We want a toy quadcopter with a Wi-Fi camera and propeller guards, for kids and first-time pilots who'll fly it in the living room and the garden. They crash all the time, so it has to take a bump into a wall at walking pace, 1 m/s, without the blades touching anything. They land on the lawn too, so keep 20 mm clear under the camera and any wiring. It should hold its height when they let go of the stick. We're planning on 100,000 a year.

The gift box takes 380 x 380 mm and 110 mm of height, with the guards on. Ready to fly with everything fitted I'd like 115 g, because a light one hurts less and flies longer. It runs on 3.7 V and charges off the craft on our existing USB charger, which has a two-pole BT2.0 lead. Count on 18 W in the hover and give me six minutes of it. It flies from the 2.4 GHz handset we already make, out to 50 m, on summer days up to 40 °C. Parents must be able to change the battery and take the camera off without tools. A broken propeller, guard or motor should be a screwdriver job with no soldering.

For making it we have what any toy firm has: stamping and sheet metal, plastics moulders, die casters, turned parts and wire goods, rubber and foam converters, textile and printing people, circuit board assembly, and the usual catalogues for motors, cells, connectors and screws.

The designer's answer:

**Lifting it on 18 W**

The hover power decides most of this craft, so I start there. A first sum of the parts comes out above the 115 g asked for, so I size the lift for 134 g with wires. Four propellers of 139 mm sweep 0.061 m². The ideal hover power is W^1.5/√(2ρA) = 1.31^1.5/√(2 × 1.2 × 0.061), about 4 W. Small propellers reach perhaps 60 % of ideal, so the shafts need 6.6 W.

The simple alternative is a small propeller straight on each motor. At 55 mm diameter the ideal power rises by 139/55, to 10 W, and the shafts need about 17 W. A small brushed motor turns less than half its input into shaft power, so that craft would draw more than 33 W. It loses.

The big propeller turns slowly. I estimate 4,300 rpm in the hover, so each needs 1.65 W / 450 rad/s = 3.7 mN m. A 7 x 20 mm coreless motor gives 0.94 mN m at 1.4 A, so it needs a reduction. One spur stage of 9 and 51 teeth, module 0.4, gives 5.67 to 1 on 12 mm centres. At 90 % efficiency the rotor gets 4.8 mN m continuously, and 7.0 at the 2 A to which the board limits each motor. On a charged cell the motor runs at 29,500 rpm and the rotor at 5,200. Torque and lift grow with the square of speed: 5.4 mN m, and 134 × (5200/4300)² = 196 g, of which losses in cell and leads may take a tenth. Full throttle is therefore above the continuous rating and is for bursts only, which the board must time.

Six minutes at 18 W is 1.8 Wh. A 0.5 Ah pouch holds 1.85 Wh, measures 43 x 25 x 7.5 mm and weighs 15 g. At 25 C it can give 12.5 A against 7 A at full throttle. The BT2.0 plug that the charger dictates carries 9 A.

**A hull that holds four gear trains**

The rotors stand 116.5 mm out on an X, 165 mm from their neighbours, which leaves almost 26 mm between the discs. The two diagonal pairs turn opposite ways, so their torques cancel.

For the body I weigh a flat one-piece frame with a cover against two shells that close into hollow arms. The arm is about 16 mm square at its neck. With 0.9 mm walls, a closed section is 0.75 × (15.6/0.9)² ≈ 225 times stiffer in twist than the same section slit along its length. The shells also hide the leads and hold the drives down. I take the shells, in ABS, with that 0.9 mm wall. Four screws an arm keep the section closed, and each guard screw passes through the upper shell into the lower one. At 100,000 a year every plastic piece earns its mould, so the vents are drafted along the pull.

Motor and rotor could sit directly in the shells, but then the gear centres would depend on thin ABS and on the seam. Instead each arm gets a carrier in glass-filled nylon, which sets the motor's fit and the 12 mm centres in one piece. What damp, heat and creep leave of the motor's 0.07 mm press and of those centres has to be worked out. Two bought bronze bushes, 14.5 mm from centre to centre, carry a 2 mm stainless shaft, and a loose steel sleeve lies between them. The main gear is acetal and the pinion nylon. A plastic adapter with a flat drives the propeller, and one screw holds it.

For a tumble I take 15 g, all on one hub: 0.134 × 9.81 × 15 = 20 N sideways. The hub is 13.2 mm above the upper bush, so the shaft sees 20 × 13.2 / 0.785 = 336 MPa where it leaves the bush. That is about where soft 420 steel yields, so a worse crash bends the shaft. Children will have worse ones: the shaft must be hardened, and its 1.6 mm end inside the adapter needs its own sum.

**Keeping the blades off the wall**

A full ring round each propeller would be safest, but its rim would be more than three times as long as a quarter circle's, and the guards already weigh 13 g. I use quarter circles at the outer corners. Their rims reach 170 mm from the centre line and the blades 152 mm, so a flat wall always meets a rim first.

A bump at 1 m/s carries 0.5 × 0.134 × 1² = 0.067 J. The rim stands at least 12.6 mm from the tips, so a springy guard must push back with 2 × 0.067/0.0126 ≈ 11 N by the time it gets there. Each guard is one polypropylene moulding, which bends further than ABS before it breaks. Its spokes run low under the blades as T sections 6.4 mm deep, then climb beyond the tips to a rim at blade height.

**Belly, board and leads**

The cell slides into a bay from behind, over a moulded strap that holds it while the door is open. The door hinges at the front and latches with a finger tab. The craft's socket for the cell hangs on loose leads, so the pair can be drawn out of the bay and mated by hand. The camera slides onto two hooks under the door. They are 9 and 6 mm wide, so it goes on one way only. Its lead plugs into the belly.

The 38 mm main board lies flat above the bay with the controller, inertial sensor, barometer under foam, receiver, wire aerial and four motor switches. Motor and light leads run loose in the arms and end in plugs, which is what makes a motor change possible without an iron. A blocked motor would draw 4 A; the board holds it to 2 A, then stops all four.

Two polypropylene hoops carry the craft. They splay under the arms, where the hull already blocks the downwash, and stand about 94 mm apart across the feet.

**Putting it together**

Each drive is built on the bench: bushes and sleeve into the carrier, shaft with its gear up from below, adapter on top, motor with its pinion from above. Lenses and light strips go into the lower shell, then the four drives, the board, the switch and the plugs. The upper shell closes over them, and caps, guards and propellers follow. Cell, door, camera and skids come last. There are 38 screws, all 1.4 mm.

A propeller or guard comes off with one screw. A motor takes 24, since propellers, guards and upper shell must come off first.

**Against the brief**

- Box: met, 341 x 341 x 95 mm over guards and hub screws.
- Mass: missed. Shells, caps, door and lenses 44 g, motors 14, drives and propellers 23, boards 7, cell 15, guards 13, skids and screws 8, camera 6: 130 g before wires. The shells' wall is most of the excess. With 3 g for the larger cell, 19 + 3 = 22 g must go even before the longer rims, half of what shells, caps, door and lenses weigh. A thinner wall can't give that alone, so arms, propellers and guards must shrink too, as a lighter craft allows on the same power; how thin the ABS can go has to be found by moulding and crash trials.
- Supply and charger: met, 3.7 V and BT2.0.
- 18 W hover: to be tested; 4.8 A × 3.7 V = 17.8 W by estimate.
- Six minutes: missed in practice. 0.5/4.8 h is 6.2 minutes to a flat cell; with a fifth left in it, five. It needs 18 × 0.1 / (3.7 × 0.8) = 0.61 Ah, a cell about 3 g heavier in a larger bay.
- Bump at 1 m/s: to be tested; I estimate that the weakest place holds to 1.2 m/s, but its stress and give at 11 N have to be worked out first.
- 20 mm clearance: met, 25 mm under the camera's lead and 33 mm under its case.
- Height hold and 50 m reach: to be tested.
- Existing handset: open; the buyer must tell us its radio protocol, and the receiver must match it.
- 40 °C: to be tested, once the motors' fit in their carriers is worked out. The resettable fuse for lights and camera is also tight, with about 0.47 A held when hot against 0.33 A drawn.
- Battery and camera without tools: met by a finger latch, two hooks with a detent, and plugs that pull out by hand.
- Repairs without soldering: met. Each spare motor comes with its pinion and plug fitted; changing it is a long job.
- 100,000 a year: moulded, turned and bought parts suit it, but mould cavities and assembly time have to be worked out for 400,000 drives and 3.8 million screws.

Three weak spots come from my own choices, and none can stay. On a nearly spent cell I expect about 150 g of lift, only 1.1 times the weight, so the craft must get lighter and the board must land it before the cell sinks that low. Between two neighbouring guards there is a 154 mm opening, where a chair leg can reach the blades. So can a child's fingers: each guard's rim must run on at blade height until it meets its neighbour's, and its weight and its give in a bump have to be worked out. From above and below fingers still get in, so there a test must show that a turning blade doesn't injure them. If the craft is tipped forward, the guards touch the floor at about 31° and it would fall over at about 34°, so it only just drops back onto its feet. The longer rims put weight up high, so these angles need a fresh sum, and the feet must reach further forward and back.

**Blades still within a child's reach**

The model that follows doesn't yet have the longer rims, the smaller and lighter build, the larger cell, the hardened shafts, the longer feet or the board's timed bursts and early landing. The rims and the finger test hold up release because a child could be hurt; the build and the cell hold it up because they change the shells' moulds, and the rest must be in before release too.

design.py (build123d, millimetres) builds the pieces and their assembly, and ends with product, the parts list, where each made piece names the folder of its shop programs. Its other words: bodies: what moves as one, the first standing still; joins: how the copies of a body hold; joints: a tree, each at 0 in the pose drawn; after: joints that move first; holds_by: the pair that keeps a setting, or hand, or load; lifted: off the floor for this move; stops: copies that meet at the end of a range; couples: gears, screws, belts and cables; cables: drawn only; order: each copy with the way it comes from, and how far; show: about six seconds of the product at work; limbs: a latch, tab or flap that bends as part of its piece; yearly: how many are made in a year; spec: the ratings, loads, sizes and flows of such a product; turn: leaves its place by turning; aside: pushed off its place meanwhile; drives: what moves each axis; balances: it walks, flies, swims or balances. Part 1 of 2:

FILE: design.py
"""Toy camera quadcopter: two moulded shells, four geared coreless motors, guards, skids and one lithium cell."""

import functools
import math

from build123d import *


# Heights are measured from the seam between the shells. On an arm, "along" runs out from the centre and "across" is square to it.
SEAM = 62  # height of the seam above the floor
WALL, CASE_WALL = 0.9, 1  # of the shells, and of the caps, door and camera
DRAFT, LEAST_DRAFT = 1, 0.6
ARMS = {"front right": 45, "front left": 135, "rear left": 225, "rear right": 315}
CLOCKWISE = ("front left", "rear right")
BLADE_ANGLES = {"front right": 139, "front left": 54, "rear left": 138, "rear right": 52}
ROTOR_AT = 116.5

# The skin. Rows from the waist to the pod's tip: along, half width, and how far the flank leans in at the crown, at the crown's rear, and at the belly
OUTLINE = [(24.7, 24.7, 13, 7, 7), (28, 21.7, 13, 7.2, 6.8), (32, 19.1, 12.5, 7.8, 6.3), (37, 17.2, 11, 8.5, 5.7), (44, 15.7, 9, 8.7, 5),
           (50, 14.6, 8, 8, 4.6), (56, 13.6, 7.2, 7.2, 4.3), (63, 12.5, 6.5, 6.5, 4), (72, 11.1, 5.6, 5.6, 3.6), (82, 9.8, 4.7, 4.7, 3.1),
           (90, 8.7, 4, 4, 2.7), (95, 8.3, 3.7, 3.7, 2.5), (100, 9, 3.2, 3.2, 2.3), (105, 10.7, 3, 3, 2), (110, 12.3, 3, 3, 1.6),
           (115, 13.2, 3, 3, 1.3), (120, 12.9, 3, 3, 1.3), (124, 11.4, 3, 3, 1.3), (127.5, 8.6, 3, 3, 1.3), (130.5, 4.6, 3, 3, 1.3), (131.7, 0, 3, 3, 1.3)]
WAIST = OUTLINE[0][0] * math.sqrt(2)
POD_TOP, ARM_BOTTOM, BELLY = 8, -8.5, -15
CROWN_CURVE = [(0, 18, 0), (30, 15.8, -0.11), (60, 12, -0.125), (96, POD_TOP, 0)]  # radius, height, slope
BELLY_CURVE = [(42, -BELLY, 0), (62, -ARM_BOTTOM, 0)]  # radius, depth, slope
VENTS = [(40.8, 12.2, 6.2), (44.8, 11.7, 5.8), (48.8, 11.3, 5.4), (52.8, 10.8, 4.9), (56.8, 10.3, 4.4)]  # along, across, length
VENT_WIDTH, VENT_SLANT = 1.8, 27
VENT_PANEL, VENT_PANEL_DEPTH = [(40.2, 8.7), (60.6, 7.5), (58, 12.7), (36.6, 15.8)], 0.3  # the sunk field round the vents
NECK_VENTS = [(84.1, 6.9, 2.7), (87.7, 6.5, 2.6), (91.3, 6.1, 2.5)]
NECK_VENT_WIDTH, NECK_VENT_SLANT = 1.6, 12
BELLY_VENTS = [(46, 7.5, 7), (50, 7, 6), (54, 6.5, 5), (58, 6, 4)]
LEDGE_FROM, POD_BOSS_AT, POD_BOSS_D = 115.5, 120, 11.4  # the ledge that takes the guard, and the boss that it surrounds
LEDGE = 3.6
GEAR_OPENING, POD_RIM = 4.2, 1  # the opening's radius round the pinion, and the height of the rim round it

# Screws for plastics, 1.4 mm
SCREW_D, SCREW_LENGTH, MIDDLE_SCREW_LENGTH, GUARD_SCREW_LENGTH = 1.4, 5, 6, 10  # each has 2 d of full thread in its boss
PILOT_D, CLEAR_D, BOSS_D, WELL_D, WELL_TUBE_D, PILOT_DEPTH, GRIP = 1.1, 1.7, 3.1, 3.1, 4.6, 4.6, 1
SHELL_SCREWS = [(63, 9), (97.5, 5.4)]  # along, across to both sides
GUARD_SCREW_AT = 129.9
TAIL_SCREW_AT, TAIL_SEAT, TAIL_PILOT_DEPTH = 90.5, 0.2, 4.4  # the carrier's screw bears on a raised seat, and its pilot reaches into the arm's floor
TAB_AT, TAB_LENGTH, TAB_HEIGHT = 76, 4, 1.5  # tabs that line the shells up
GATE_WIDTH, GATE_NOTCH = 6, 0.6  # the upper shell's gate lies under its front rim, over a notch that also takes a blade to part the shells

# The drive
MODULE, PINION_TEETH, GEAR_TEETH, SHIFT, BACKLASH, DEDENDUM = 0.4, 9, 51, 0.3, 0.12, 1.45
CENTRES = MODULE * (PINION_TEETH + GEAR_TEETH) / 2
RATIO = GEAR_TEETH / PINION_TEETH
MOTOR_AT = ROTOR_AT - CENTRES
MOTOR_D, MOTOR_LENGTH, MOTOR_SHAFT_D, MOTOR_SHAFT_OUT, MOTOR_FACE = 7, 20, 1, 5, -2.5  # coreless motor 720
MOTOR_TOP = MOTOR_FACE + MOTOR_LENGTH
PRESS, BUSH_PRESS, MOTOR_PRESS, PINION_PRESS, SNUG = 0.05, 0.04, 0.07, 0.04, 0.02  # interference on knurls and plugs, bushes, the motor's can, its shaft, and the plain rotor shaft
PINION_BOTTOM, PINION_WIDTH = MOTOR_FACE - MOTOR_SHAFT_OUT, 3.4  # pressed on a flat anvil until flush with the shaft's end
GEAR_BOTTOM, GEAR_WIDTH, GEAR_TIP_D, GEAR_HUB_D = -7, 2, 20.8, 4
SHAFT_D, SHAFT_LENGTH, SHAFT_BOTTOM, SHAFT_POINT = 2, 33, -7.5, 0.2
SPIGOT_D, SPIGOT_LENGTH, KNURL_LENGTH = 1.6, 4, 3  # both ends are stepped down, so that their knurls, 1.8 over the teeth, pass the bushes
BUSH_D, BUSH_LENGTH, BUSH_PLAY, BUSH_PROUD, LOWER_BUSH, END_FLOAT = 4, 2, 0.04, 0.2, 1.2, 0.4
UPPER_BUSH = MOTOR_TOP + BUSH_PROUD - BUSH_LENGTH
SLEEVE_D, SLEEVE_WALL = 2.7, 0.2
SLEEVE_LENGTH = UPPER_BUSH - LOWER_BUSH - BUSH_LENGTH - 0.3
ADAPTER_D, ADAPTER_FLAT, ADAPTER_LENGTH, ADAPTER_FLANGE_D, ADAPTER_FLANGE = 4.4, 1.8, 13, 5.2, 1.3
ADAPTER_BOTTOM = UPPER_BUSH + BUSH_LENGTH + END_FLOAT / 2
ADAPTER_BORE = SHAFT_BOTTOM + SHAFT_LENGTH - ADAPTER_BOTTOM  # the shaft's end bottoms here, which leaves the end float
PROP_SEAT = ADAPTER_BOTTOM + ADAPTER_LENGTH
DECK_R, DECK_BOTTOM = 11.6, MOTOR_FACE - WALL  # the carrier's deck
MOTOR_TOWER_D, MOTOR_GRIP, MOTOR_CRADLE, SHAFT_TOWER_D, TAIL_WIDTH = 9.5, 2.8, 3.2, 6.4, 5.2
MOTOR_WINDOW = (4.6, 0.2, 14)  # width, bottom, top
LEAD_D, LEAD_SLOT, LEAD_SLOT_BOTTOM = 0.8, 2.2, 1.5  # the motor's leads, and the slot for them that splits its tower
FOOT_ARC, FOOT_LENGTH, FOOT_WINDOW_WIDTH = 72, 17, 7
FOOT_WINDOWS = [(-11.5, 2.4), (-16, 3.4)]  # middle, height
CAP_D, CAP_SHOULDER, CAP_SLOT_R, CAP_SLOT_ARC = 12.5, 1.8, 4.2, 34
CAP_SLOT_ANGLES = (50, 125, 235, 310)
CAP_TOP, CAP_ROOF, CAP_BARB = 22, 1.3, 0.45

# Propeller. Plan of one blade: radius, across; the straight edge leads
PROP_R, PROP_HUB_D, PROP_PAD_D, PROP_TIP_R = 69.5, 7, 14, 2.5
BLADE_PLAN = [(4.5, 4.4), (15, 13.2), (PROP_R, 5.2), (PROP_R, -6)]
BLADE_SECTIONS = [(3, 0.1, 1.45), (8, 0.24, 1.45), (15, 0.35, 1.4), (24, 0.36, 1.3), (34, 0.33, 1.2), (46, 0.28, 1.1), (57, 0.24, 1.05), (65, 0.21, 1),
                  (71, 0.19, 1)]  # radius, slope, thickness
AEROFOIL = [(0.02, 0.42), (0.08, 0.74), (0.25, 1), (0.5, 0.94), (0.75, 0.8), (0.9, 0.66), (1, 0.3)]  # share of the chord, share of the thickness
BLADE_CAMBER, BLADE_LEVEL, PROP_PAD, PROP_FLOOR, PROP_HUB_LENGTH = 0.011, 0.5, 1.9, 1, ADAPTER_LENGTH - 2

# Guard: a quarter circle about the point where its side spokes would meet. The spokes run level under the blades, and climb beyond the tips to a rim as high as these
GUARD_CENTRE, GUARD_R, GUARD_RIM, GUARD_SPOKE, GUARD_CORNER, GUARD_BLEND = 112, 91.5, 4.8, 4, 9, 5
GUARD_ROOT_D, GUARD_ROOT_BORE, GUARD_BOSS_D = 23.6, 12.4, 6
GUARD_DEPTH, GUARD_PLATE, GUARD_RIB, GUARD_SEAT, GUARD_HEEL_SLOPE = 6.4, 0.75, 0.85, 2.2, 32
GUARD_CLIMB, GUARD_KEEL = (73.8, 25, 52), (75.5, 27, 58.5)  # knee, its radius and the slope beyond it, of the upper face and of the ribs' lower edge
TOE_ACROSS, TOE_WIDTH, TOE_LENGTH, TOE_HEIGHT = 8, 2.2, 2.3, 3.35  # two toes reach under the pod's deck
GUARD_HEEL = LEDGE_FROM + 0.7 - GUARD_CENTRE

# Lights
LENS_AT, LENS_LENGTH, LENS_WIDTH, LENS_DOME, LENS_PEG_AT, LENS_PEG_D = 74, 22, 9, 1.8, 12, 1.2
STRIP_LENGTH, STRIP_WIDTH, STRIP_THICKNESS = 27.4, 6, 0.8
STRIP_WIRES = [(-9, -1.2), (-9, 1.2)]
LENS_TOP = ARM_BOTTOM + 2 * WALL

# Battery bay and door
CELL_LENGTH, CELL_WIDTH, CELL_THICKNESS, CELL_FRONT = 43, 25, 7.5, 20.3  # pouch 752540 with its protection board
BAY_WIDTH, BAY_FRONT, BAY_ROOF, STRAP_TOP, STRAP_WIDTH = 26.6, 20.7, -4.7, -13, 6
BAY_WINDOWS = [(12, 12), (-14, 16)]  # middle, length
LEAD_WINDOW_AT, LEAD_WINDOW = (9.1, -26), (7, 5)  # the battery socket and its lead pass through the bay's roof here
HINGE_Y, KNUCKLE_R, HINGE_PIN_D, HINGE_PIN_LENGTH, DOOR_PLAY = 24.5, 2.2, 2.4, 1, 0.2  # the pins reach so far into closed seats
HINGE_ARM, HINGE_ARM_LENGTH, HINGE_SLIT = 2.2, 17, 1.4  # each pin stands on an arm that is pinched in to hang the door
DOOR_SWING, HINGE_GAP, DOOR_GUIDE = 90, 3, 1  # the rails' noses stop the door on the belly, and a rib in its knuckle keeps it centred
RAIL_AT, RAIL_WIDTH, RAIL_PATH = 12.45, 1.15, [(HINGE_Y - KNUCKLE_R, 4.4), (-6, 4), (-27, 0)]  # the door's stiffeners beside the camera: y, depth
NOSE_AT, NOSE_LENGTH = 14.4, 7
HINGE_Z = BELLY + KNUCKLE_R
LATCH_Y, LATCH_WIDTH, LATCH_THICKNESS, LATCH_BARB, LATCH_NOTCH = -30.4, 6.4, 1, 0.7, 12
LATCH_CATCH = BAY_ROOF + WALL + 0.05  # the door goes 0.2 further in, so that the barbs always pass
KEEPER, KEEPER_LEAD = 0.6, 1.1  # the roof is this much thicker behind the latch's window, for a lead-in this long
GRIP_TOP, GRIP_THICKNESS, GRIP_END, GRIP_PAD, GRIP_STEM = -5.9, 1.3, -34.7, (8.4, 2.4), 3  # the latch's finger tab stands out of the door's skin

# Camera
CAMERA_LENGTH, CAMERA_WIDTH, CAMERA_Y, CAMERA_HALF, CAMERA_CORNER = 42, 24, -0.2, 7, 6
CAMERA_TOP = BELLY - 0.15
CAMERA_SPLIT = CAMERA_TOP - CAMERA_HALF
CAMERA_LENS_D, CAMERA_BOARD, CAMERA_LEAD_WRAP = 7, 0.8, 2.7
CAMERA_SCREWS = [(-6.5, 8), (6.5, -12)]
CAMERA_LEAD_Y = CAMERA_SCREWS[0][1] + CAMERA_LEAD_WRAP  # the lead makes half a turn round this boss, which takes its pull
HOOKS, HOOK_STEM, HOOK_TOE = [(14, 9), (-11, 6)], 1.4, 2.4  # y and width; the widths differ, so that the camera goes on one way only
DETENT_Y, TONGUE_WIDTH, TONGUE_LENGTH, TONGUE_RIB = -4, 6, 8, 2.4

# Skids, which stay inside the body's outline: close at the waist, and splayed under the arms
SKID_PATH = [(29, BELLY + 3), (47, 2 - SEAM), (22, 2 - SEAM), (0, 8.5 - SEAM)]  # y, z of the hoop's middle line
SKID_BOW = [(0, 7), (22, 13), (36, 21), (50, 24.5), (66, 25)]  # y, and how far the hoop has splayed at the floor
SKID_WIDTH, SKID_DEPTH, SKID_FOOT_DEPTH, SKID_BACK = 4, 6, 3.6, 1.15  # the channel is deepest at the belly, and its back thickest at the foot
SKID_X, SKID_BEND, SKID_RIBS = 23.3, 8, (-24, 0, 24)
SKID_SCREW_X, SKID_SCREW_Y, SKID_PEG_Y, SKID_PEG_D = 26.5, 25.8, 22.3, 2
SKID_PAD_Y, SKID_PAD_LENGTH, SKID_PAD_WIDTH, SKID_PAD = 26.9, 13, 7.6, 2

# Main board, switch and sockets
BOARD_SIZE, BOARD_THICKNESS, BOARD_CORNER, BOARD_BOTTOM, BOARD_SCREW_AT = 38, 0.8, 2.8, -1.2, 16.2
BOARD_TOP = BOARD_BOTTOM + BOARD_THICKNESS
MOTOR_SOCKET_AT, LIGHT_SOCKET_AT = (15.6, 9.4), (10, 16)  # mirrored into each quarter
BATTERY_PADS, SWITCH_PADS = [(4.6, -16.6), (1, -16.6)], [(-2.6, -17.2), (-4.8, -17.2)]
CAMERA_PADS, AERIAL_PAD, BAROMETER_AT = [(-17.4, 2), (-17.4, 0), (-17.4, -2)], (-3.5, 16.8), (7, -3)
AERIAL_D, AERIAL_RISE, AERIAL_RUN, AERIAL_HEADING = 0.9, 6, 26, 25  # a quarter wave at 2.4 GHz
FOAM_SIZE, FOAM_CORNER, FOAM_THICKNESS = 5, 0.8, 3
PH_HOUSING, PH_PLUG, PH_PITCH = (5.9, 4.5, 6), (4.7, 3.3, 7), 2  # JST PH, two poles
PICO_HOUSING, PICO_PLUG, PICO_PITCH = (4.3, 3.2, 4.2), (3.3, 2.2, 5), 1.25  # Molex PicoBlade, two poles
BT_HOUSING, BT_PLUG, BT_GRIP, BT_PITCH = (6.2, 3.6, 6.5), (5, 2.2, 11.4), 6, 2  # BT2.0, two poles
BATTERY_SOCKET_AT = (5.6, -26.1, -10.7)  # the mated pair lies loose behind the cell, and comes out of the bay on its leads
CAMERA_SOCKET_AT, SOCKET_LIP, SOCKET_CLIP, SOCKET_CLIP_WALL, SOCKET_BARB = (-21.5, 0), 0.5, 3.6, 1.2, 0.35  # it sits on two lips, under two clips that take the plug's push
CAMERA_SOCKET_TOP = BELLY + SOCKET_LIP + PICO_HOUSING[2]
SOCKET_CATCH = CAMERA_SOCKET_TOP + 0.2  # room for the barbs to spring in over the socket
SWITCH_BODY, SWITCH_LEVER, SWITCH_TRAVEL, SWITCH_FACE = (8.6, 4.5, 4.4), (2, 4, 1.5), 2, -33

ON_BASE = (Align.CENTER, Align.CENTER, Align.MIN)
UNDER = (Align.CENTER, Align.CENTER, Align.MAX)


def above(z):
    """A sketch plane at height z for features that narrow upward."""
    return Plane.XY.offset(z)


def below(z):
    """A sketch plane at height z for features that narrow downward. Its y is the piece's -y."""
    return Plane((0, 0, z), x_dir=(1, 0, 0), z_dir=(0, 0, -1))


def both_sides(points):
    return [(x, side * y) for x, y in points for side in (1, -1)]


def quarters(x, y):
    """A point mirrored into the quarter of each arm."""
    return [(x, y), (-x, y), (-x, -y), (x, -y)]


def round_the_arms():
    return PolarLocations(0, len(ARMS), ARMS["front right"])


def teardrop(r, small_r):
    """The hull of a circle about the rotor and a smaller one about the motor."""
    turn = math.degrees(math.acos((small_r - r) / CENTRES))
    big, small = Vector(r, 0).rotate(Axis.Z, turn), Vector(small_r, 0).rotate(Axis.Z, turn) - Vector(CENTRES, 0)
    with BuildSketch() as hull:
        with BuildLine():
            ThreePointArc((big.X, -big.Y), (r, 0), (big.X, big.Y))
            Line((big.X, big.Y), (small.X, small.Y))
            ThreePointArc((small.X, small.Y), (-CENTRES - small_r, 0), (small.X, -small.Y))
            Line((small.X, -small.Y), (big.X, -big.Y))
        make_face()
    return hull.sketch


def slanted_slots(rows, width, slant=VENT_SLANT):
    """Vents on both flanks of an arm, their inner ends swept outward."""
    with BuildSketch() as slots:
        for along, across, length in rows:
            for side in (1, -1):
                with Locations((along, side * across)):
                    SlotOverall(length, width, rotation=side * (90 + slant))
    return slots.sketch


def screw_bosses(d):
    """The bosses of the shell screws on one arm, run out into the wall."""
    with BuildSketch() as bosses:
        with Locations(*both_sides([(along, across + 2) for along, across in SHELL_SCREWS])):
            SlotCenterToCenter(4, d, rotation=90)
    return bosses.sketch


# ---------------------------------------------------------------- the skin

def curve_height(curve, r):
    """Height of the crown, or depth of the belly, at radius r."""
    for (r0, z0, slope0), (r1, z1, slope1) in zip(curve, curve[1:]):
        if r <= r1:
            t, run = max(r - r0, 0) / (r1 - r0), r1 - r0
            return (1 + 2 * t) * (1 - t) ** 2 * z0 + t * (1 - t) ** 2 * run * slope0 + t * t * (3 - 2 * t) * z1 + t * t * (t - 1) * run * slope1
    return curve[-1][1]


@functools.cache
def seam_stations():
    """Each row's distance along the seam, its point, and the direction into the body there."""
    points = [Vector(row[:2]) for row in OUTLINE]
    runs = [0]
    for a, b in zip(points, points[1:]):
        runs.append(runs[-1] + (b - a).length)
    ways = [Vector(1, -1), *((b - p).normalized() + (p - a).normalized() for a, p, b in zip(points, points[1:], points[2:])), Vector(0, -1)]
    return runs, points, [Vector(way.Y, -way.X).normalized() for way in ways]


def flank_line(column, curve, fullness, wall, share):
    """Points along half an arm, a share of the way from the seam to the shoulder, and wall under the surface."""
    line = []
    for row, point, inward in zip(OUTLINE, *seam_stations()[1:]):
        inset = row[column]
        high = curve_height(curve, (point + inward * inset).length)
        knee, shoulder = Vector(high * math.tan(math.radians(2 * DRAFT)), high * fullness), Vector(inset, high)
        spot = knee * (2 * share * (1 - share)) + shoulder * share ** 2
        way = (knee * (1 - 2 * share) + shoulder * share).normalized()
        z = spot.Y - wall * way.X if share else -wall / 2
        line.append(point + inward * (spot.X + wall * way.Y) + Vector(0, 0, z))
    return line


def ring(side_line, rear_line):
    """One closed line round all four arms."""
    runs, edges = seam_stations()[0], []
    halves = []
    for line in (side_line, rear_line):
        pace = [(line[1] - line[0]).length / runs[1], (line[-1] - line[-2]).length / (runs[-1] - runs[-2])]
        halves.append(Edge.make_spline(line, [Vector(1, -1).normalized() * pace[0], Vector(0, -pace[1])], parameters=runs, scale=False))
    for angle in ARMS.values():
        for hand in (-1, 1):
            half = halves[(angle + 45 * hand) % 360 == 270]
            edges.append((half if hand > 0 else half.mirror(Plane.XZ)).rotate(Axis.Z, angle))
    return Wire(edges)


def dome(curve, wall):
    rows = [(r, z - wall * math.hypot(1, slope), slope) for r, z, slope in curve]
    with BuildPart() as cap:
        with BuildSketch(Plane.XZ):
            with BuildLine():
                if rows[0][0]:
                    Line((0, rows[0][1]), rows[0][:2])
                for (r0, z0, slope0), (r1, z1, slope1) in zip(rows, rows[1:]):
                    third = (r1 - r0) / 3
                    Bezier((r0, z0), (r0 + third, z0 + third * slope0), (r1 - third, z1 - third * slope1), (r1, z1))
                Polyline(rows[-1][:2], (140, rows[-1][1]), (140, -2), (0, -2), (0, rows[0][1]))
            make_face()
        revolve(axis=Axis.Z)
    return cap.part.solid()


@functools.cache
def skin(upper, wall=0):
    """The body above or below the seam: flanks lofted round the X and topped by the crown or belly. With wall, the room inside it."""
    curve, columns, fullness = (CROWN_CURVE, (2, 3), 0.78) if upper else (BELLY_CURVE, (4, 4), 0.72)
    lines = [[flank_line(column, curve, fullness, wall, share) for column in columns] for share in (0, 0.28, 0.56, 0.84, 1.12)]
    rings = [ring(*pair) for pair in lines]
    lid = ring(*[[Vector(p.X, p.Y, 25) for p in line] for line in lines[-1]])
    flanks = Solid(Shell([*Shell.make_loft(rings).faces(), *Shell.make_loft([rings[-1], lid], True).faces(), Face(rings[0]), Face(lid)])).fix()
    half = (flanks & dome(curve, wall)).solid()
    return half if upper else half.mirror(Plane.XY)


# ---------------------------------------------------------------- upper shell

def ledge_cut(wall):
    """What is taken off the pod's end for the guard's root; with wall, the same from the room inside."""
    with BuildPart() as cut:
        with BuildSketch(below(POD_TOP + 1)):
            with Locations((LEDGE_FROM - wall, 0)):
                Rectangle(20, 32, align=(Align.MIN, Align.CENTER))
        extrude(amount=POD_TOP + 1 - LEDGE + wall, taper=2 * DRAFT)
        with BuildSketch(above(LEDGE - wall)):
            with Locations((POD_BOSS_AT - 5, 0)):
                SlotCenterToCenter(10, POD_BOSS_D - 2 * wall)
        extrude(amount=8, taper=2 * DRAFT, mode=Mode.SUBTRACT)
    return cut.part


def upper_arm_openings():
    with BuildPart() as cuts:
        add(ledge_cut(0))
        with BuildSketch(below(16)):
            add(slanted_slots(VENTS, VENT_WIDTH + 0.2))
        extrude(amount=13.5, taper=DRAFT)
        with BuildSketch(below(10)):
            add(slanted_slots(NECK_VENTS, NECK_VENT_WIDTH, NECK_VENT_SLANT))
        extrude(amount=8, taper=DRAFT)
        with BuildSketch(below(POD_TOP + 1)):  # keyhole for the cap, the carrier's web and its shaft tower
            with Locations((MOTOR_AT, 0)):
                Circle(CAP_D / 2 + 0.1)
                Rectangle(CENTRES, 1.6, align=(Align.MIN, Align.CENTER))
            with Locations((ROTOR_AT, 0)):
                Circle(SHAFT_TOWER_D / 2)
        extrude(amount=1.2 + WALL)
        with BuildSketch(below(LEDGE + 1)):
            with Locations((GUARD_SCREW_AT, 0)):
                Circle(CLEAR_D / 2)
        extrude(amount=LEDGE + 2, taper=LEAST_DRAFT)
    return cuts.part


def lever_slot():
    """The window for the switch's lever, half in each shell."""
    with BuildPart() as slot:
        with Locations((0, -WAIST, 0)):
            Box(SWITCH_LEVER[0] + SWITCH_TRAVEL + 1, 3.6, SWITCH_LEVER[2] + 1)
    return slot.part


def vent_panels(wall):
    """What is taken off the flanks round the vents; with wall, the same from the room inside."""
    with BuildPart() as panels:
        with BuildSketch(below(17)):
            with BuildSketch(mode=Mode.PRIVATE) as field:
                Polygon(*VENT_PANEL, align=None)
                fillet(field.vertices(), 0.8)
                if wall:
                    offset(amount=wall)
                mirror(about=Plane.XZ)
            with round_the_arms():
                add(field.sketch)
        extrude(amount=15 + wall, taper=DRAFT)
        add(skin(True, wall + VENT_PANEL_DEPTH), mode=Mode.SUBTRACT)
    return panels.part


@functools.cache
def upper_outside():
    with BuildPart() as outside:
        add(skin(True))
        add(vent_panels(0), mode=Mode.SUBTRACT)
        with round_the_arms():
            add(upper_arm_openings(), mode=Mode.SUBTRACT)
    return outside.part


def upper_arm_bosses():
    with BuildPart() as bosses:
        with BuildSketch(below(14)):
            add(screw_bosses(BOSS_D + 0.25))
            with Locations((GUARD_SCREW_AT + 2, 0)):
                SlotCenterToCenter(4, BOSS_D + 0.25)
        extrude(amount=14, taper=LEAST_DRAFT)
        with Locations(*[(x, y, 0) for x, y in both_sides(SHELL_SCREWS)]):
            Cylinder(PILOT_D / 2, PILOT_DEPTH + 0.8, align=ON_BASE, mode=Mode.SUBTRACT)
        add(ledge_cut(WALL))
    return bosses.part


def toe_windows():
    """The windows in the ledge's back wall that take the guard's toes."""
    with BuildPart() as windows:
        for side in (1, -1):
            with BuildSketch(Plane.XZ.offset(side * TOE_ACROSS)):
                with Locations((LEDGE_FROM, 0)):
                    Polygon((-2, LEDGE - 1.2), (0.5, LEDGE - 1.2), (0.1, POD_TOP - WALL), (-2, POD_TOP - WALL), align=None)
            extrude(amount=TOE_WIDTH, both=True)
        with BuildSketch(above(LEDGE - 1.3)):
            with Locations(*both_sides([(LEDGE_FROM, TOE_ACROSS)])):
                Rectangle(6, TOE_WIDTH + 0.6)
        extrude(amount=POD_TOP, taper=DRAFT, mode=Mode.INTERSECT)
    return windows.part


@functools.cache
def upper_room():
    """The hollow of the upper shell, with its bosses and ribs left standing."""
    with BuildPart() as ribs:  # hold the switch down
        with BuildSketch(below(18)):
            with Locations(*[(x, -SWITCH_FACE) for x in (-3.4, 3.4)]):
                Rectangle(0.95, 6.5)
        extrude(amount=18 - SWITCH_BODY[2] / 2 - 0.15, taper=LEAST_DRAFT)
        with round_the_arms():
            add(upper_arm_bosses())
    with BuildPart() as room:
        add(skin(True, WALL))
        add(vent_panels(WALL), mode=Mode.SUBTRACT)
        add(ribs.part, mode=Mode.SUBTRACT)
        add([lever_slot(), *(toe_windows().rotate(Axis.Z, angle) for angle in ARMS.values())])
    return room.part


def make_upper_shell():
    with BuildPart() as shell:
        add(upper_outside())
        add(upper_room(), mode=Mode.SUBTRACT)
    return shell.part


# ---------------------------------------------------------------- lower shell

def lower_arm_openings():
    with BuildPart() as cuts:
        with BuildSketch(above(ARM_BOTTOM - 1)):
            with Locations((LENS_AT, 0)):
                SlotOverall(LENS_LENGTH + 0.3, LENS_WIDTH + 0.3)
        extrude(amount=1.3 + WALL)
        with BuildSketch(Plane((ROTOR_AT, 0, ARM_BOTTOM - POD_RIM - 1))):  # the gears show, and the carrier's foot passes
            Circle(DECK_R + 0.2)
            Polygon((0, 0), *[Vector(20, 0).rotate(Axis.Z, side * (FOOT_ARC / 2 + 2)) for side in (-1, 1)], align=None, mode=Mode.INTERSECT)
            add(teardrop(GEAR_TIP_D / 2 + 0.2, GEAR_OPENING))
        extrude(amount=POD_RIM + 1.3 + WALL)
        with BuildSketch(above(BELLY - 1)):
            add(slanted_slots(BELLY_VENTS, VENT_WIDTH + 0.2))
        extrude(amount=11, taper=DRAFT)
        with BuildSketch(above(-10)):
            with Locations(*both_sides(SHELL_SCREWS)):
                Circle(WELL_D / 2 + 0.08)
        extrude(amount=10 - GRIP, taper=LEAST_DRAFT)
        with Locations(*[(x, y, 0) for x, y in both_sides(SHELL_SCREWS)]):
            Cylinder(CLEAR_D / 2, 4)
    return cuts.part


def bay(wall, front, roof):
    """The battery bay up to front and roof, open to the rear; with wall, its outside."""
    with BuildPart() as box:
        with BuildSketch(above(BELLY - 1)):
            with Locations((0, front + wall)):
                Rectangle(BAY_WIDTH + 2 * wall, 70, align=(Align.CENTER, Align.MAX))
        extrude(amount=roof + wall - BELLY + 1, taper=DRAFT)
    return box.part


def belly_openings():
    knuckle_room, keeper = KNUCKLE_R + DOOR_PLAY, LATCH_Y - 0.1
    with BuildPart() as cuts:
        add([bay(0, BAY_FRONT, BAY_ROOF), bay(0, HINGE_Y + HINGE_GAP, HINGE_Z + knuckle_room - 0.1)])
        with Locations((0, 0, STRAP_TOP)):
            Box(BAY_WIDTH + 2, STRAP_WIDTH, WALL, align=UNDER, mode=Mode.SUBTRACT)
        with Locations((0, HINGE_Y + 0.6, HINGE_Z - 0.7)):  # the rib that centres the door
            Box(DOOR_GUIDE, HINGE_GAP, 4, align=(Align.CENTER, Align.MIN, Align.MIN), mode=Mode.SUBTRACT)
        with Locations((0, keeper, BAY_ROOF)):
            Box(LATCH_WIDTH + 2, 2, 2 * KEEPER, align=(Align.CENTER, Align.MAX, Align.CENTER), mode=Mode.SUBTRACT)
        with BuildSketch(Plane.YZ):  # the latch's window: its near edge leads the barbs in, its far edge keeps the latch from being bent too far
            Polygon((keeper - KEEPER_LEAD, BAY_ROOF - 1), (keeper + 2.2, BAY_ROOF - 1), (keeper + 2.2, BAY_ROOF + WALL + 0.3), (keeper, BAY_ROOF + WALL + 0.3),
                    (keeper, BAY_ROOF + WALL - 0.15), (keeper - KEEPER_LEAD, BAY_ROOF - KEEPER), align=None)
        extrude(amount=LATCH_WIDTH / 2 + 0.3, both=True)
        with BuildSketch(above(BAY_ROOF - 1)):
            for middle, length in BAY_WINDOWS:
                with Locations((0, middle)):
                    RectangleRounded(BAY_WIDTH - 6, length, 2)
            with Locations(LEAD_WINDOW_AT):
                RectangleRounded(*LEAD_WINDOW, 0.6)
        extrude(amount=1.3 + WALL)
        with BuildSketch(above(BELLY - 1)):  # between the lips of the camera's socket, up to the barbs of its clips
            with Locations(CAMERA_SOCKET_AT):
                Rectangle(PICO_HOUSING[1] + 0.3, PICO_PLUG[0] + PICO_PITCH + 0.3)
        extrude(amount=SOCKET_CATCH - BELLY + 1, taper=LEAST_DRAFT)
        with Locations(*[(x, y, BELLY) for x, y in quarters(SKID_SCREW_X, SKID_SCREW_Y)]):
            Cylinder(PILOT_D / 2, 2 * PILOT_DEPTH)
        with Locations(*[(x, y, BELLY) for x, y in quarters(SKID_SCREW_X, SKID_PEG_Y)]):
            Cylinder(SKID_PEG_D / 2 + 0.1, 3)
    return cuts.part


@functools.cache
def lower_outside():
    with BuildPart() as cuts:
        add(belly_openings())
        with round_the_arms():
            add(lower_arm_openings())
    with BuildPart() as outside:
        add(skin(False))
        with BuildSketch(above(ARM_BOTTOM - POD_RIM)):  # rims round the gears
            with round_the_arms(), Locations((ROTOR_AT, 0)):
                add(teardrop(GEAR_TIP_D / 2 + 0.2 + WALL, GEAR_OPENING + WALL))
        extrude(amount=POD_RIM + WALL / 2)
        add(cuts.part, mode=Mode.SUBTRACT)
    return outside.part


def tab_places():
    """Places on the seam, x along it and y into the body: on both sides of each arm, and at the front and side waists."""
    (x0, y0), (x1, y1) = next((a[:2], b[:2]) for a, b in zip(OUTLINE, OUTLINE[1:]) if b[0] > TAB_AT)
    across, lean = y0 + (y1 - y0) * (TAB_AT - x0) / (x1 - x0), math.degrees(math.atan2(y1 - y0, x1 - x0))
    arm = [Location((TAB_AT, across), 180 + lean), Location((TAB_AT, -across), -lean)]
    return [Rot(0, 0, a) * place for a in ARMS.values() for place in arm] + [Rot(0, 0, a) * Pos(0, -WAIST) for a in (90, 180, 270)]


def tabs():
    with BuildPart() as tongues:
        with BuildSketch(above(-0.3)):
            with Locations(*tab_places()), Locations((0, WALL + 0.7)):
                Rectangle(TAB_LENGTH, WALL)
        extrude(amount=TAB_HEIGHT + 0.3, taper=2 * DRAFT)
    return tongues.part


def lower_arm_bosses():
    with BuildPart() as bosses:
        with BuildSketch(above(-10)):
            add(screw_bosses(WELL_TUBE_D + 0.18))
            with Locations((GUARD_SCREW_AT + 2, 0)):
                SlotCenterToCenter(4, BOSS_D - 0.1)
        extrude(amount=10, taper=LEAST_DRAFT)
        with BuildSketch(above(-10)):  # post and pads for the carrier
            with Locations((TAIL_SCREW_AT, 0)):
                Circle(BOSS_D / 2 + 0.1)
            for angle in (-95, -55, 55, 95):
                with Locations(Location((ROTOR_AT, 0), angle)), Locations((GEAR_TIP_D / 2 + 2.35, 0)):
                    Rectangle(4, 1.2)
        extrude(amount=10 + DECK_BOTTOM, taper=DRAFT)
        with Locations((GUARD_SCREW_AT, 0)):
            Cylinder(PILOT_D / 2, PILOT_DEPTH + 0.1, align=UNDER, mode=Mode.SUBTRACT)
    return bosses.part


def belly_bosses():
    knuckle_room, pin_room = KNUCKLE_R + DOOR_PLAY, HINGE_PIN_D + DOOR_PLAY
    with BuildPart() as bosses:
        add([bay(WALL, BAY_FRONT, BAY_ROOF), bay(WALL, HINGE_Y + HINGE_GAP, HINGE_Z + knuckle_room - 0.1)])
        with BuildSketch(above(BELLY - 1)):  # ribs from the bay to the waists, and through the skids' bosses
            with Locations((0, -9), (0, 9)):
                Rectangle(2 * WAIST + 6, 0.85)
            with Locations(*quarters(SKID_SCREW_X, SKID_SCREW_Y)):
                Rectangle(14, 0.95)
            with Locations((-BAY_WIDTH / 2, CAMERA_SOCKET_AT[1])), GridLocations(0, PICO_HOUSING[0] + PICO_PITCH + 1.15, 1, 2):  # these two flank the camera's socket, and keep the floor under its clips flat
                Rectangle(WAIST, 1.05, align=(Align.MAX, Align.CENTER))
        extrude(amount=5, taper=DRAFT)
        with BuildSketch(above(BELLY - 1)):  # posts for the board
            with Locations(*quarters(BOARD_SCREW_AT, BOARD_SCREW_AT)):
                Circle(BOSS_D / 2 + 0.13)
            with Locations(*quarters(BOARD_SCREW_AT - 1.5, BOARD_SCREW_AT)):
                Rectangle(2.4, 1.2)
        extrude(amount=BOARD_BOTTOM - BELLY + 1, taper=LEAST_DRAFT)
        with Locations(*[(x, y, BOARD_BOTTOM) for x, y in quarters(BOARD_SCREW_AT, BOARD_SCREW_AT)]):
            Cylinder(PILOT_D / 2, PILOT_DEPTH + 2, align=UNDER, mode=Mode.SUBTRACT)
        with BuildSketch(above(BELLY - 1)):  # bosses for the skids
            with Locations(*quarters(SKID_SCREW_X, SKID_SCREW_Y)):
                Circle(BOSS_D / 2 + 0.1)
        extrude(amount=1 + PILOT_DEPTH + 0.8, taper=DRAFT)
        with BuildSketch(above(BELLY - 1)):  # the hinge's seats
            with Locations((0, HINGE_Y)):
                Rectangle(BAY_WIDTH + 2 * (HINGE_PIN_LENGTH + DOOR_PLAY + WALL), pin_room + 2 * WALL)
        extrude(amount=3.9, taper=DRAFT)
        with BuildSketch(above(BELLY - 1)):  # the clips of the camera's socket
            with Locations(CAMERA_SOCKET_AT):
                Rectangle(PICO_HOUSING[1] + 0.4 + 2 * SOCKET_CLIP_WALL, SOCKET_CLIP + 0.2)
        extrude(amount=SOCKET_CATCH + 1.5 - BELLY + 1, taper=2 * DRAFT)
        with BuildSketch(above(BAY_ROOF + WALL / 2)):  # cradle for the switch
            with Locations(*[(side * (SWITCH_BODY[0] / 2 + 0.15), SWITCH_FACE + 1.6) for side in (1, -1)]):
                Rectangle(1.8, SWITCH_BODY[1] + 3.4)
        extrude(amount=-BAY_ROOF - WALL / 2, taper=DRAFT)
        with Locations((0, SWITCH_FACE + SWITCH_BODY[1] / 2, 0)):
            Box(SWITCH_BODY[0] + 0.2, SWITCH_BODY[1] + 0.2, SWITCH_BODY[2], mode=Mode.SUBTRACT)
        with BuildSketch(above(-7)):  # ribs under the tabs
            with Locations(*tab_places()), Locations((0, WALL + 0.2)):
                Rectangle(TAB_LENGTH + 0.4, 2 * WALL + 0.4)
        extrude(amount=7, taper=DRAFT)
    return bosses.part


def belly_pockets():
    """Rooms that reach down from above: over the strap, round the hinge pins, onto the lips of the camera's socket, between its barbs, and under the upper shell's gate."""
    pin_room, between = HINGE_PIN_D + DOOR_PLAY, PICO_HOUSING[1] / 2 - SOCKET_BARB
    with BuildPart() as pockets:
        with BuildSketch(below(-2)):
            Rectangle(BAY_WIDTH + 6, STRAP_WIDTH + 2 * (-2 - STRAP_TOP) * math.tan(math.radians(3)))
        extrude(amount=-2 - STRAP_TOP, taper=3)
        for side in (1, -1):
            with BuildSketch(Plane.YZ.offset(side * (BAY_WIDTH / 2 + HINGE_PIN_LENGTH + DOOR_PLAY))):
                with Locations((HINGE_Y, HINGE_Z)):
                    Circle(pin_room / 2)
                    Polygon((-pin_room / 2, 0), (pin_room / 2, 0), (pin_room / 2 + 0.2, 3.7), (-pin_room / 2 - 0.2, 3.7), align=None)
            seat = extrude(amount=-side * 3, mode=Mode.PRIVATE)
            add(seat.split(Plane((side * (BAY_WIDTH / 2 - 0.25), 0, HINGE_Z), z_dir=(side, 0, math.tan(math.radians(3 * DRAFT))))))
        with Locations((0, WAIST - WALL - 0.15, 0)):
            Box(GATE_WIDTH + 2, 2, 2 * GATE_NOTCH, align=(Align.CENTER, Align.MIN, Align.CENTER))
        with Locations((*CAMERA_SOCKET_AT, BELLY + SOCKET_LIP)):
            Box(PICO_HOUSING[1] + 0.3, PICO_HOUSING[0] + PICO_PITCH + 0.2, WALL - SOCKET_LIP + 0.1, align=ON_BASE)
            Box(PICO_HOUSING[1] + 1, SOCKET_CLIP + 0.4, 2, mode=Mode.SUBTRACT)
        with BuildSketch(Plane.XZ):
            with Locations((CAMERA_SOCKET_AT[0], SOCKET_CATCH)):
                Polygon((-between, -0.2), (between, -0.2), (between, 0.35), (between + 0.7, 1.7), (-between - 0.7, 1.7), (-between, 0.35), align=None)
        extrude(amount=SOCKET_CLIP, both=True)
    return pockets.part


@functools.cache
def lower_room():
    """The hollow of the lower shell, with its bay, bosses and ribs left standing."""
    with BuildPart() as standing:
        add(belly_bosses())
        with round_the_arms():
            add(lower_arm_bosses())
    with BuildPart() as room:
        add(skin(False, WALL))
        add(standing.part, mode=Mode.SUBTRACT)
        add([belly_pockets(), lever_slot()])
        with round_the_arms(), Locations((TAIL_SCREW_AT, 0, DECK_BOTTOM)):  # pilots for the carriers' screws
            Cylinder(PILOT_D / 2, TAIL_PILOT_DEPTH, align=UNDER)
    return room.part


def make_lower_shell():
    with BuildPart() as shell:
        add(lower_outside())
        add(lower_room(), mode=Mode.SUBTRACT)
        add(tabs())
    return shell.part


# ---------------------------------------------------------------- battery door and camera

def door_hooks():
    """The two hooks that the camera slides onto."""
    toe_top = CAMERA_TOP - CASE_WALL - 0.05
    with BuildPart() as hooks:
        for y, width in HOOKS:
            with BuildSketch(Plane.YZ):
                with Locations((y, 0)):
                    Polygon((-HOOK_STEM, BELLY + 0.4), (-HOOK_STEM, toe_top - WALL - 0.3), (HOOK_TOE, toe_top - WALL - 0.3), (HOOK_TOE, toe_top - 0.3), (HOOK_TOE - 0.8, toe_top), (0, toe_top), (0, BELLY + 0.4), align=None)
            extrude(amount=width / 2, both=True)
    return hooks.part


def rail_noses():
    """Each rail flares out under its pin, so that the stop pulls the pin straight and doesn't bend its arm."""
    nose = RAIL_PATH[0][0] + 0.1
    with BuildSketch() as noses:
        Polygon((RAIL_AT, nose), (RAIL_AT, nose - NOSE_LENGTH), (NOSE_AT, nose - 1.5), (NOSE_AT, nose), align=None)
        mirror(about=Plane.YZ)
    return noses.sketch


def door_rails():
    with BuildPart() as rails:
        with BuildSketch(below(BELLY + 0.3)):
            with Locations((RAIL_AT, 0), (-RAIL_AT, 0)):
                Rectangle(RAIL_WIDTH, 60)
        extrude(amount=5, taper=LEAST_DRAFT)
        with BuildSketch(below(BELLY - DOOR_PLAY)):
            add(rail_noses().mirror(Plane.XZ))
        extrude(amount=5, taper=LEAST_DRAFT)
        with BuildSketch(Plane.YZ):
            Polygon((RAIL_PATH[-1][0], BELLY + 1), *[(y, BELLY - depth) for y, depth in RAIL_PATH[::-1]], (RAIL_PATH[0][0], BELLY + 1), align=None)
        extrude(amount=BAY_WIDTH, both=True, mode=Mode.INTERSECT)
    return rails.part


def latch_notch():
    """Room for a fingertip behind the latch, up to its barbs."""
    with BuildPart() as notch:
        with BuildSketch(Plane.YZ):
            Polygon((LATCH_Y, LATCH_CATCH), (-42, LATCH_CATCH), (-42, BELLY - 2), (LATCH_Y + 0.12, BELLY - 2), align=None)
        extrude(amount=LATCH_NOTCH, both=True)
        with BuildSketch(above(BELLY - 2)):
            with Locations((0, -35)):
                Rectangle(LATCH_NOTCH + 0.6, 12)
        extrude(amount=16, taper=3 * DRAFT, mode=Mode.INTERSECT)
    return notch.part


def latch_grip():
    """The tab by which a finger presses the latch in and draws the door down."""
    with BuildPart() as grip:
        with BuildSketch(above(GRIP_TOP - GRIP_THICKNESS)):
            with Locations((0, GRIP_END)):
                RectangleRounded(*GRIP_PAD, 0.8, align=(Align.CENTER, Align.MIN))
                Rectangle(GRIP_STEM, LATCH_Y + LATCH_THICKNESS / 2 - GRIP_END, align=(Align.CENTER, Align.MIN))
        extrude(amount=GRIP_THICKNESS)
    return grip.part


def door_slits():
    """The slits that free the hinge's arms, and the one for the rib that centres the door."""
    with BuildPart() as slits:
        with BuildSketch(above(BELLY - 1)):
            with Locations((0, HINGE_Y - HINGE_ARM_LENGTH)), GridLocations(BAY_WIDTH - 2 * (DOOR_PLAY + HINGE_ARM) - HINGE_SLIT, 0, 2, 1):
                RectangleRounded(HINGE_SLIT, 2 * HINGE_ARM_LENGTH, 0.6, align=(Align.CENTER, Align.MIN))
            with Locations((0, HINGE_Y - 1)):
                Rectangle(DOOR_GUIDE + 2 * DOOR_PLAY, 2 * KNUCKLE_R, align=(Align.CENTER, Align.MIN))
        extrude(amount=2 * KNUCKLE_R + 2)
    return slits.part


@functools.cache
def door_blank():
    """The door before its outside is trimmed to the skin."""
    width = BAY_WIDTH - 2 * DOOR_PLAY
    with BuildPart() as door:
        with BuildSketch(above(BELLY - 1)):
            with Locations((0, HINGE_Y - KNUCKLE_R)):
                Rectangle(width, 63, align=(Align.CENTER, Align.MAX))
        extrude(amount=BAY_ROOF - DOOR_PLAY - BELLY + 1, taper=LEAST_DRAFT)
        add(skin(False, CASE_WALL), mode=Mode.SUBTRACT)
        with BuildSketch(above(BELLY + 0.3)):  # ribs that the cell lies on
            with Locations(*[(0, y) for y in (18.5, 7, -6.5, -17)]):
                Rectangle(width - 3, 1)
            with Locations((-8, 12.5), (8, 12.5)):
                Rectangle(1, 17)
            with Locations((0, HINGE_Y - 1)), GridLocations(width - HINGE_ARM - 0.4, 0, 2, 1):  # these tie the knuckles to the rails
                Rectangle(HINGE_ARM + 0.1, HINGE_ARM_LENGTH + 1, align=(Align.CENTER, Align.MAX))
        extrude(amount=STRAP_TOP - BELLY - 0.3, taper=DRAFT)
        with BuildSketch(above(BELLY + 0.3)):  # stop behind the cell
            with Locations((0, CELL_FRONT - CELL_LENGTH - 0.85)):
                Rectangle(width - 3, 1.1)
        extrude(amount=3.5, taper=DRAFT)
        with BuildSketch(Plane.YZ):  # latch: the ramp runs across nearly all of its top, since it swings in aslant
            Polygon((LATCH_Y, BELLY), (LATCH_Y + LATCH_THICKNESS + 0.18, BELLY), (LATCH_Y + LATCH_THICKNESS, LATCH_CATCH + 1.3), (LATCH_Y + LATCH_THICKNESS - 0.3, LATCH_CATCH + 1.3),
                    (LATCH_Y - LATCH_BARB, LATCH_CATCH + 0.2), (LATCH_Y - LATCH_BARB, LATCH_CATCH), (LATCH_Y, LATCH_CATCH), align=None)
        latch = extrude(amount=LATCH_WIDTH, both=True, mode=Mode.PRIVATE)
        with BuildSketch(above(BELLY)):
            with Locations((0, LATCH_Y)):
                Rectangle(LATCH_WIDTH + 0.2, 6)
        add(latch & extrude(amount=14, taper=LEAST_DRAFT, mode=Mode.PRIVATE))
        with Locations((0, LATCH_Y, LATCH_CATCH)):  # the barbs stand to both sides of the finger tab's stem
            Box(GRIP_STEM + 0.3, 2, 3, align=(Align.CENTER, Align.MAX, Align.MIN), mode=Mode.SUBTRACT)
        add([latch_notch(), door_slits()], mode=Mode.SUBTRACT)
        with BuildSketch(above(BELLY - 1.5)):  # windows over the hooks' toes, and for the camera's detent
            for y, hook in HOOKS:
                with Locations((0, y)):
                    Rectangle(hook + 0.6, HOOK_TOE + 0.4, align=(Align.CENTER, Align.MIN))
            with Locations((0, DETENT_Y)):
                Rectangle(TONGUE_WIDTH + 0.6, 2.1)
        extrude(amount=1.7 + CASE_WALL, mode=Mode.SUBTRACT)
    return door.part


def door_knuckle():
    width, neck = BAY_WIDTH - 2 * DOOR_PLAY - 0.2, CELL_FRONT + DOOR_PLAY - HINGE_Y
    with BuildPart() as knuckle:
        with BuildSketch(Plane.YZ):
            with Locations((HINGE_Y, HINGE_Z)):
                Circle(KNUCKLE_R)
                Polygon((0, KNUCKLE_R), (neck + 0.6, KNUCKLE_R), (neck, 0), (neck, -KNUCKLE_R), (0, -KNUCKLE_R), align=None)
        extrude(amount=width / 2, both=True)
        with BuildSketch(Plane.YZ):
            with Locations((HINGE_Y, HINGE_Z)):
                Circle(KNUCKLE_R - CASE_WALL)
                Rectangle(6, KNUCKLE_R - CASE_WALL, align=Align.MAX)
                Rectangle(12, 3, align=(Align.CENTER, Align.MIN))
        extrude(amount=width / 2 - HINGE_ARM - HINGE_SLIT / 2, both=True, mode=Mode.SUBTRACT)
        for side in (1, -1):
            with BuildSketch(Plane.YZ.offset(side * width / 2)):
                with Locations((HINGE_Y, HINGE_Z)):
                    Circle(HINGE_PIN_D / 2)
            extrude(amount=side * ((BAY_WIDTH - width) / 2 + HINGE_PIN_LENGTH))
        chamfer(knuckle.edges().group_by(Axis.X)[0] + knuckle.edges().group_by(Axis.X)[-1], 0.2)
        add(door_slits(), mode=Mode.SUBTRACT)
    return knuckle.part


def door_fittings():
    """What stands out of the door's skin."""
    return [door_knuckle(), door_hooks(), door_rails(), latch_grip()]


def make_battery_door():
    with BuildPart() as door:
        add(door_blank())
        add(skin(False), mode=Mode.INTERSECT)
        add(door_fittings())
    return door.part


def camera_half(plane, edge_r):
    """Half of the camera's case, open at the split, with the notches for lens and lead."""
    with BuildPart() as half:
        for wall, mode in ((0, Mode.ADD), (CASE_WALL, Mode.SUBTRACT)):
            with BuildPart(mode=mode) as tub:
                with BuildSketch(plane.shift_origin((0, CAMERA_Y, plane.origin.Z))):
                    RectangleRounded(CAMERA_WIDTH - 2 * wall, CAMERA_LENGTH - 2 * wall, CAMERA_CORNER - wall)
                extrude(amount=CAMERA_HALF - wall, taper=5)
                fillet(tub.faces().sort_by(Axis(plane.origin, plane.z_dir))[-1].edges(), edge_r - wall)
        with Locations((0, CAMERA_Y + CAMERA_LENGTH / 2, CAMERA_SPLIT)):
            Cylinder(CAMERA_LENS_D / 2 + 0.1, 5, rotation=(90, 0, 0), mode=Mode.SUBTRACT)
        with Locations((-CAMERA_WIDTH / 2, CAMERA_LEAD_Y, CAMERA_SPLIT)):
            Box(3, 3.2, 1.4, mode=Mode.SUBTRACT)
    return half.part

def make_camera_top():
    inner = CAMERA_TOP - CASE_WALL
    with BuildPart() as top:
        add(camera_half(above(CAMERA_SPLIT), 1.6))
        with BuildSketch(below(inner + 0.1)):
            with Locations(*[(x, -y) for x, y in CAMERA_SCREWS]):
                Circle(BOSS_D / 2 + 0.1)
        extrude(amount=inner + 0.1 - CAMERA_SPLIT, taper=DRAFT)
        with Locations(*[(x, y, CAMERA_SPLIT) for x, y in CAMERA_SCREWS]):
            Cylinder(PILOT_D / 2, CAMERA_HALF - 1.2, align=ON_BASE, mode=Mode.SUBTRACT)
        with BuildSketch(below(inner + 0.1)):  # a rib stiffens the root of the detent's tongue
            with Locations((0, -DETENT_Y - TONGUE_LENGTH)):
                Rectangle(CAMERA_WIDTH - 2.2, CASE_WALL + 0.1, align=(Align.CENTER, Align.MAX))
        extrude(amount=TONGUE_RIB + 0.1, taper=DRAFT)
        with BuildSketch(above(inner - 0.1)):  # windows for the hooks, and the slit round the tongue
            for y, width in HOOKS:
                with Locations((0, y + 0.05)):
                    Rectangle(width + 0.3, HOOK_STEM + HOOK_TOE + 0.4, align=(Align.CENTER, Align.MAX))
            with Locations((0, DETENT_Y + TONGUE_LENGTH - 0.1)):
                Rectangle(TONGUE_WIDTH + 2, TONGUE_LENGTH + 1.9, align=(Align.CENTER, Align.MAX))
                Rectangle(TONGUE_WIDTH, TONGUE_LENGTH + 0.9, align=(Align.CENTER, Align.MAX), mode=Mode.SUBTRACT)
        extrude(amount=CASE_WALL + 0.2, mode=Mode.SUBTRACT)
        with BuildSketch(Plane.YZ):  # the detent goes on by a ramp of 45 degrees, and holds and lets go by one of 57
            with Locations((DETENT_Y, CAMERA_TOP)):
                Polygon((-1, 0), (1, 0), (0.45, 0.85), (-0.15, 0.85), align=None)
        extrude(amount=TONGUE_WIDTH / 2, both=True)
    return top.part


def make_camera_bottom():
    floor, seat = CAMERA_SPLIT - 0.1 - CAMERA_HALF, CAMERA_SPLIT - CAMERA_BOARD
    with BuildPart() as bottom:
        add(camera_half(below(CAMERA_SPLIT - 0.1), 3))
        with BuildSketch(above(floor + CASE_WALL / 2)):
            with Locations(*CAMERA_SCREWS):
                Circle(WELL_D / 2 + 0.1 + CASE_WALL)
        extrude(amount=seat - floor - CASE_WALL / 2, taper=DRAFT)
        with BuildSketch(above(floor - 0.1)):
            with Locations(*CAMERA_SCREWS):
                Circle(WELL_D / 2 + 0.1)
        extrude(amount=seat - GRIP - floor + 0.1, taper=DRAFT, mode=Mode.SUBTRACT)
        with Locations(*[(x, y, seat) for x, y in CAMERA_SCREWS]):
            Cylinder(CLEAR_D / 2, 3, mode=Mode.SUBTRACT)
        with BuildSketch(above(floor - 0.1)):  # vents
            with Locations((0, CAMERA_Y - 4)), GridLocations(9, 3.5, 2, 3):
                SlotOverall(5.5, 1.4)
        extrude(amount=CASE_WALL + 0.2, mode=Mode.SUBTRACT)
    return bottom.part


def make_camera_module():
    front = CAMERA_Y + CAMERA_LENGTH / 2
    with BuildPart() as module:
        with BuildSketch(above(CAMERA_SPLIT - CAMERA_BOARD)):
            with Locations((0, CAMERA_Y - 1.5)):
                RectangleRounded(19, 32, 2.5)
            with Locations(*CAMERA_SCREWS):
                Circle(CLEAR_D / 2, mode=Mode.SUBTRACT)
        extrude(amount=CAMERA_BOARD)
        with Locations((0, CAMERA_Y - 3, CAMERA_SPLIT)):  # screening can of the radio
            Box(14, 12, 1.6, align=ON_BASE)
        with Locations((0, front - 5, CAMERA_SPLIT)):  # sensor and lens
            Box(8, 4, 8)
        with Locations((0, front - 2.3, CAMERA_SPLIT)):
            Cylinder(CAMERA_LENS_D / 2, 3.6, rotation=(90, 0, 0))
        with Locations((0, front - 0.5, CAMERA_SPLIT)):
            Cone(1, 2.4, 1.2, rotation=(-90, 0, 0), mode=Mode.SUBTRACT)
    return module.part


# ---------------------------------------------------------------- the drive, about the rotor's axis with the arm along x

def carrier_windows():
    """The windows in the motor's tower and in the foot."""
    width, bottom, top = MOTOR_WINDOW
    with BuildPart() as windows:
        for side in (1, -1):
            with BuildSketch(Plane((-CENTRES, side * 6, (bottom + top) / 2), x_dir=(1, 0, 0), z_dir=(0, -side, 0))):
                RectangleRounded(width, top - bottom, 0.6)
            extrude(amount=4, taper=DRAFT)
        with BuildSketch(Plane((DECK_R + 1, 0, 0), x_dir=(0, -1, 0), z_dir=(-1, 0, 0))):
            for middle, height in FOOT_WINDOWS:
                with Locations((0, middle)):
                    RectangleRounded(FOOT_WINDOW_WIDTH, height, 1)
        extrude(amount=3.5, taper=DRAFT)
    return windows.part


def motor_seat():
    """The way for the pinion, the band that grips the motor, and the drafted bore above it, with a cradle over each window that grips the can's top."""
    seat, flare = (MOTOR_D - MOTOR_PRESS) / 2, (MOTOR_LENGTH - MOTOR_GRIP) * math.tan(math.radians(DRAFT))
    section, axis, band = Plane.XZ.shift_origin((-CENTRES, 0, 0)), Axis((-CENTRES, 0, 0), (0, 0, 1)), MOTOR_FACE + MOTOR_GRIP
    with BuildPart() as cradles:
        with BuildSketch(section):
            Polygon((seat, band), (seat + 1, band), (seat + 1, MOTOR_TOP), (seat + flare, MOTOR_TOP), (seat, MOTOR_TOP - 1), align=None)
        revolve(axis=axis)
        with Locations((-CENTRES, 0, 0)):
            Box(MOTOR_CRADLE, 2 * MOTOR_D, 2 * MOTOR_LENGTH, mode=Mode.INTERSECT)
    with BuildPart() as bore:
        with BuildSketch(section):
            Polygon((0, DECK_BOTTOM), (2.6, DECK_BOTTOM), (2.6, MOTOR_FACE), (seat, MOTOR_FACE), (seat, band), (seat + flare, MOTOR_TOP), (0, MOTOR_TOP), align=None)
        revolve(axis=axis)
        add(cradles.part, mode=Mode.SUBTRACT)
    return bore.part


def carrier_body():
    tail = TAIL_SCREW_AT - ROTOR_AT
    foot_end, foot_half = DECK_BOTTOM - FOOT_LENGTH, DECK_R * math.sin(math.radians(FOOT_ARC / 2))
    lean = FOOT_LENGTH * math.tan(math.radians(DRAFT))
    with BuildPart() as carrier:
        with BuildSketch(Plane.XZ):  # foot
            Polygon((DECK_R - WALL, DECK_BOTTOM), (DECK_R - WALL + lean, foot_end), (DECK_R, foot_end), (DECK_R, DECK_BOTTOM), align=None)
        revolve(axis=Axis.Z)
        with BuildSketch(Plane.YZ) as tongue:
            Polygon((-foot_half, DECK_BOTTOM), (1 - foot_half, foot_end + 0.1), (foot_half - 1, foot_end + 0.1), (foot_half, DECK_BOTTOM), align=None)
            fillet(tongue.vertices().group_by(Axis.Y)[0], 3.5)
        extrude(amount=DECK_R + 1, mode=Mode.INTERSECT)
        with BuildSketch(above(DECK_BOTTOM)):  # spoked deck and tail
            add(teardrop(DECK_R, MOTOR_TOWER_D / 2 + 0.2))
            with BuildSketch(mode=Mode.SUBTRACT):
                Circle(DECK_R - 1.8)
                Circle(SHAFT_TOWER_D / 2 + 0.8, mode=Mode.SUBTRACT)
                with Locations(*[Rot(0, 0, angle) for angle in (0, 75, -75)]):
                    Rectangle(DECK_R, 2, align=(Align.MIN, Align.CENTER), mode=Mode.SUBTRACT)
                Polygon((0, 0), (-12, 9), (-12, -9), align=None, mode=Mode.SUBTRACT)
            with Locations(((tail - CENTRES) / 2, 0)):
                SlotCenterToCenter(-tail - CENTRES, TAIL_WIDTH)
        extrude(amount=WALL)
        with BuildSketch(above(MOTOR_FACE)):  # towers and web
            with Locations((-CENTRES, 0)):
                Circle(MOTOR_TOWER_D / 2)
                Rectangle(CENTRES, 1.3, align=(Align.MIN, Align.CENTER))
            Circle(SHAFT_TOWER_D / 2)
        extrude(amount=MOTOR_LENGTH, taper=DRAFT)
        with BuildSketch(above(MOTOR_FACE)):  # ribs on the spokes, which the upper shell holds down
            with Locations(*[Rot(0, 0, angle) for angle in (0, 75, -75)]), Locations((SHAFT_TOWER_D / 2 - 0.5, 0)):
                Rectangle(7, 0.85, align=(Align.MIN, Align.CENTER))
        extrude(amount=LEDGE - WALL - 0.05 - MOTOR_FACE, taper=DRAFT)
        for side in (1, -1):  # cheeks of the tail
            with BuildSketch(Plane.XZ.offset(side * (TAIL_WIDTH / 2 - 0.45))):
                Polygon((tail, MOTOR_FACE), (-CENTRES - 3.2, MOTOR_FACE), (-CENTRES - 3.2, MOTOR_FACE + 2.9), (-CENTRES - 6, MOTOR_FACE + 2.9), (tail, MOTOR_FACE + 1), align=None)
            extrude(amount=0.35, both=True)
        with BuildSketch(Plane.XZ):  # bell round the gear's hub, seats of the bushes, room for the sleeve
            seat, bell = (BUSH_D - BUSH_PRESS) / 2, GEAR_HUB_D / 2 + 0.25
            Polygon((0, DECK_BOTTOM), (bell + 0.06, DECK_BOTTOM), (bell, LOWER_BUSH + BUSH_PROUD - 0.3), (seat, LOWER_BUSH + BUSH_PROUD), (seat, LOWER_BUSH + BUSH_LENGTH),
                    (SLEEVE_D / 2 + 0.1, LOWER_BUSH + BUSH_LENGTH), (SLEEVE_D / 2 + 0.24, UPPER_BUSH), (seat, UPPER_BUSH), (seat, MOTOR_TOP - 0.3), (seat + 0.2, MOTOR_TOP), (0, MOTOR_TOP), align=None)
        revolve(axis=Axis.Z, mode=Mode.SUBTRACT)
        add(motor_seat(), mode=Mode.SUBTRACT)
        with BuildSketch(below(MOTOR_TOP)):  # slot for the leads
            with Locations((-CENTRES - MOTOR_TOWER_D / 2, 0)):
                Rectangle(4, LEAD_SLOT + 0.5)
        extrude(amount=MOTOR_TOP - LEAD_SLOT_BOTTOM, taper=DRAFT, mode=Mode.SUBTRACT)
        with BuildSketch(above(MOTOR_FACE)):  # seat for the screw's head, between the cheeks
            with Locations((tail, 0)):
                Circle(TAIL_WIDTH / 2 - 0.45)
        extrude(amount=TAIL_SEAT)
        with Locations((tail, 0, MOTOR_FACE + TAIL_SEAT)):
            Hole(CLEAR_D / 2, WALL + TAIL_SEAT)
    return carrier.part


def make_carrier():
    with BuildPart() as carrier:
        add(carrier_body())
        add(carrier_windows(), mode=Mode.SUBTRACT)
    return carrier.part
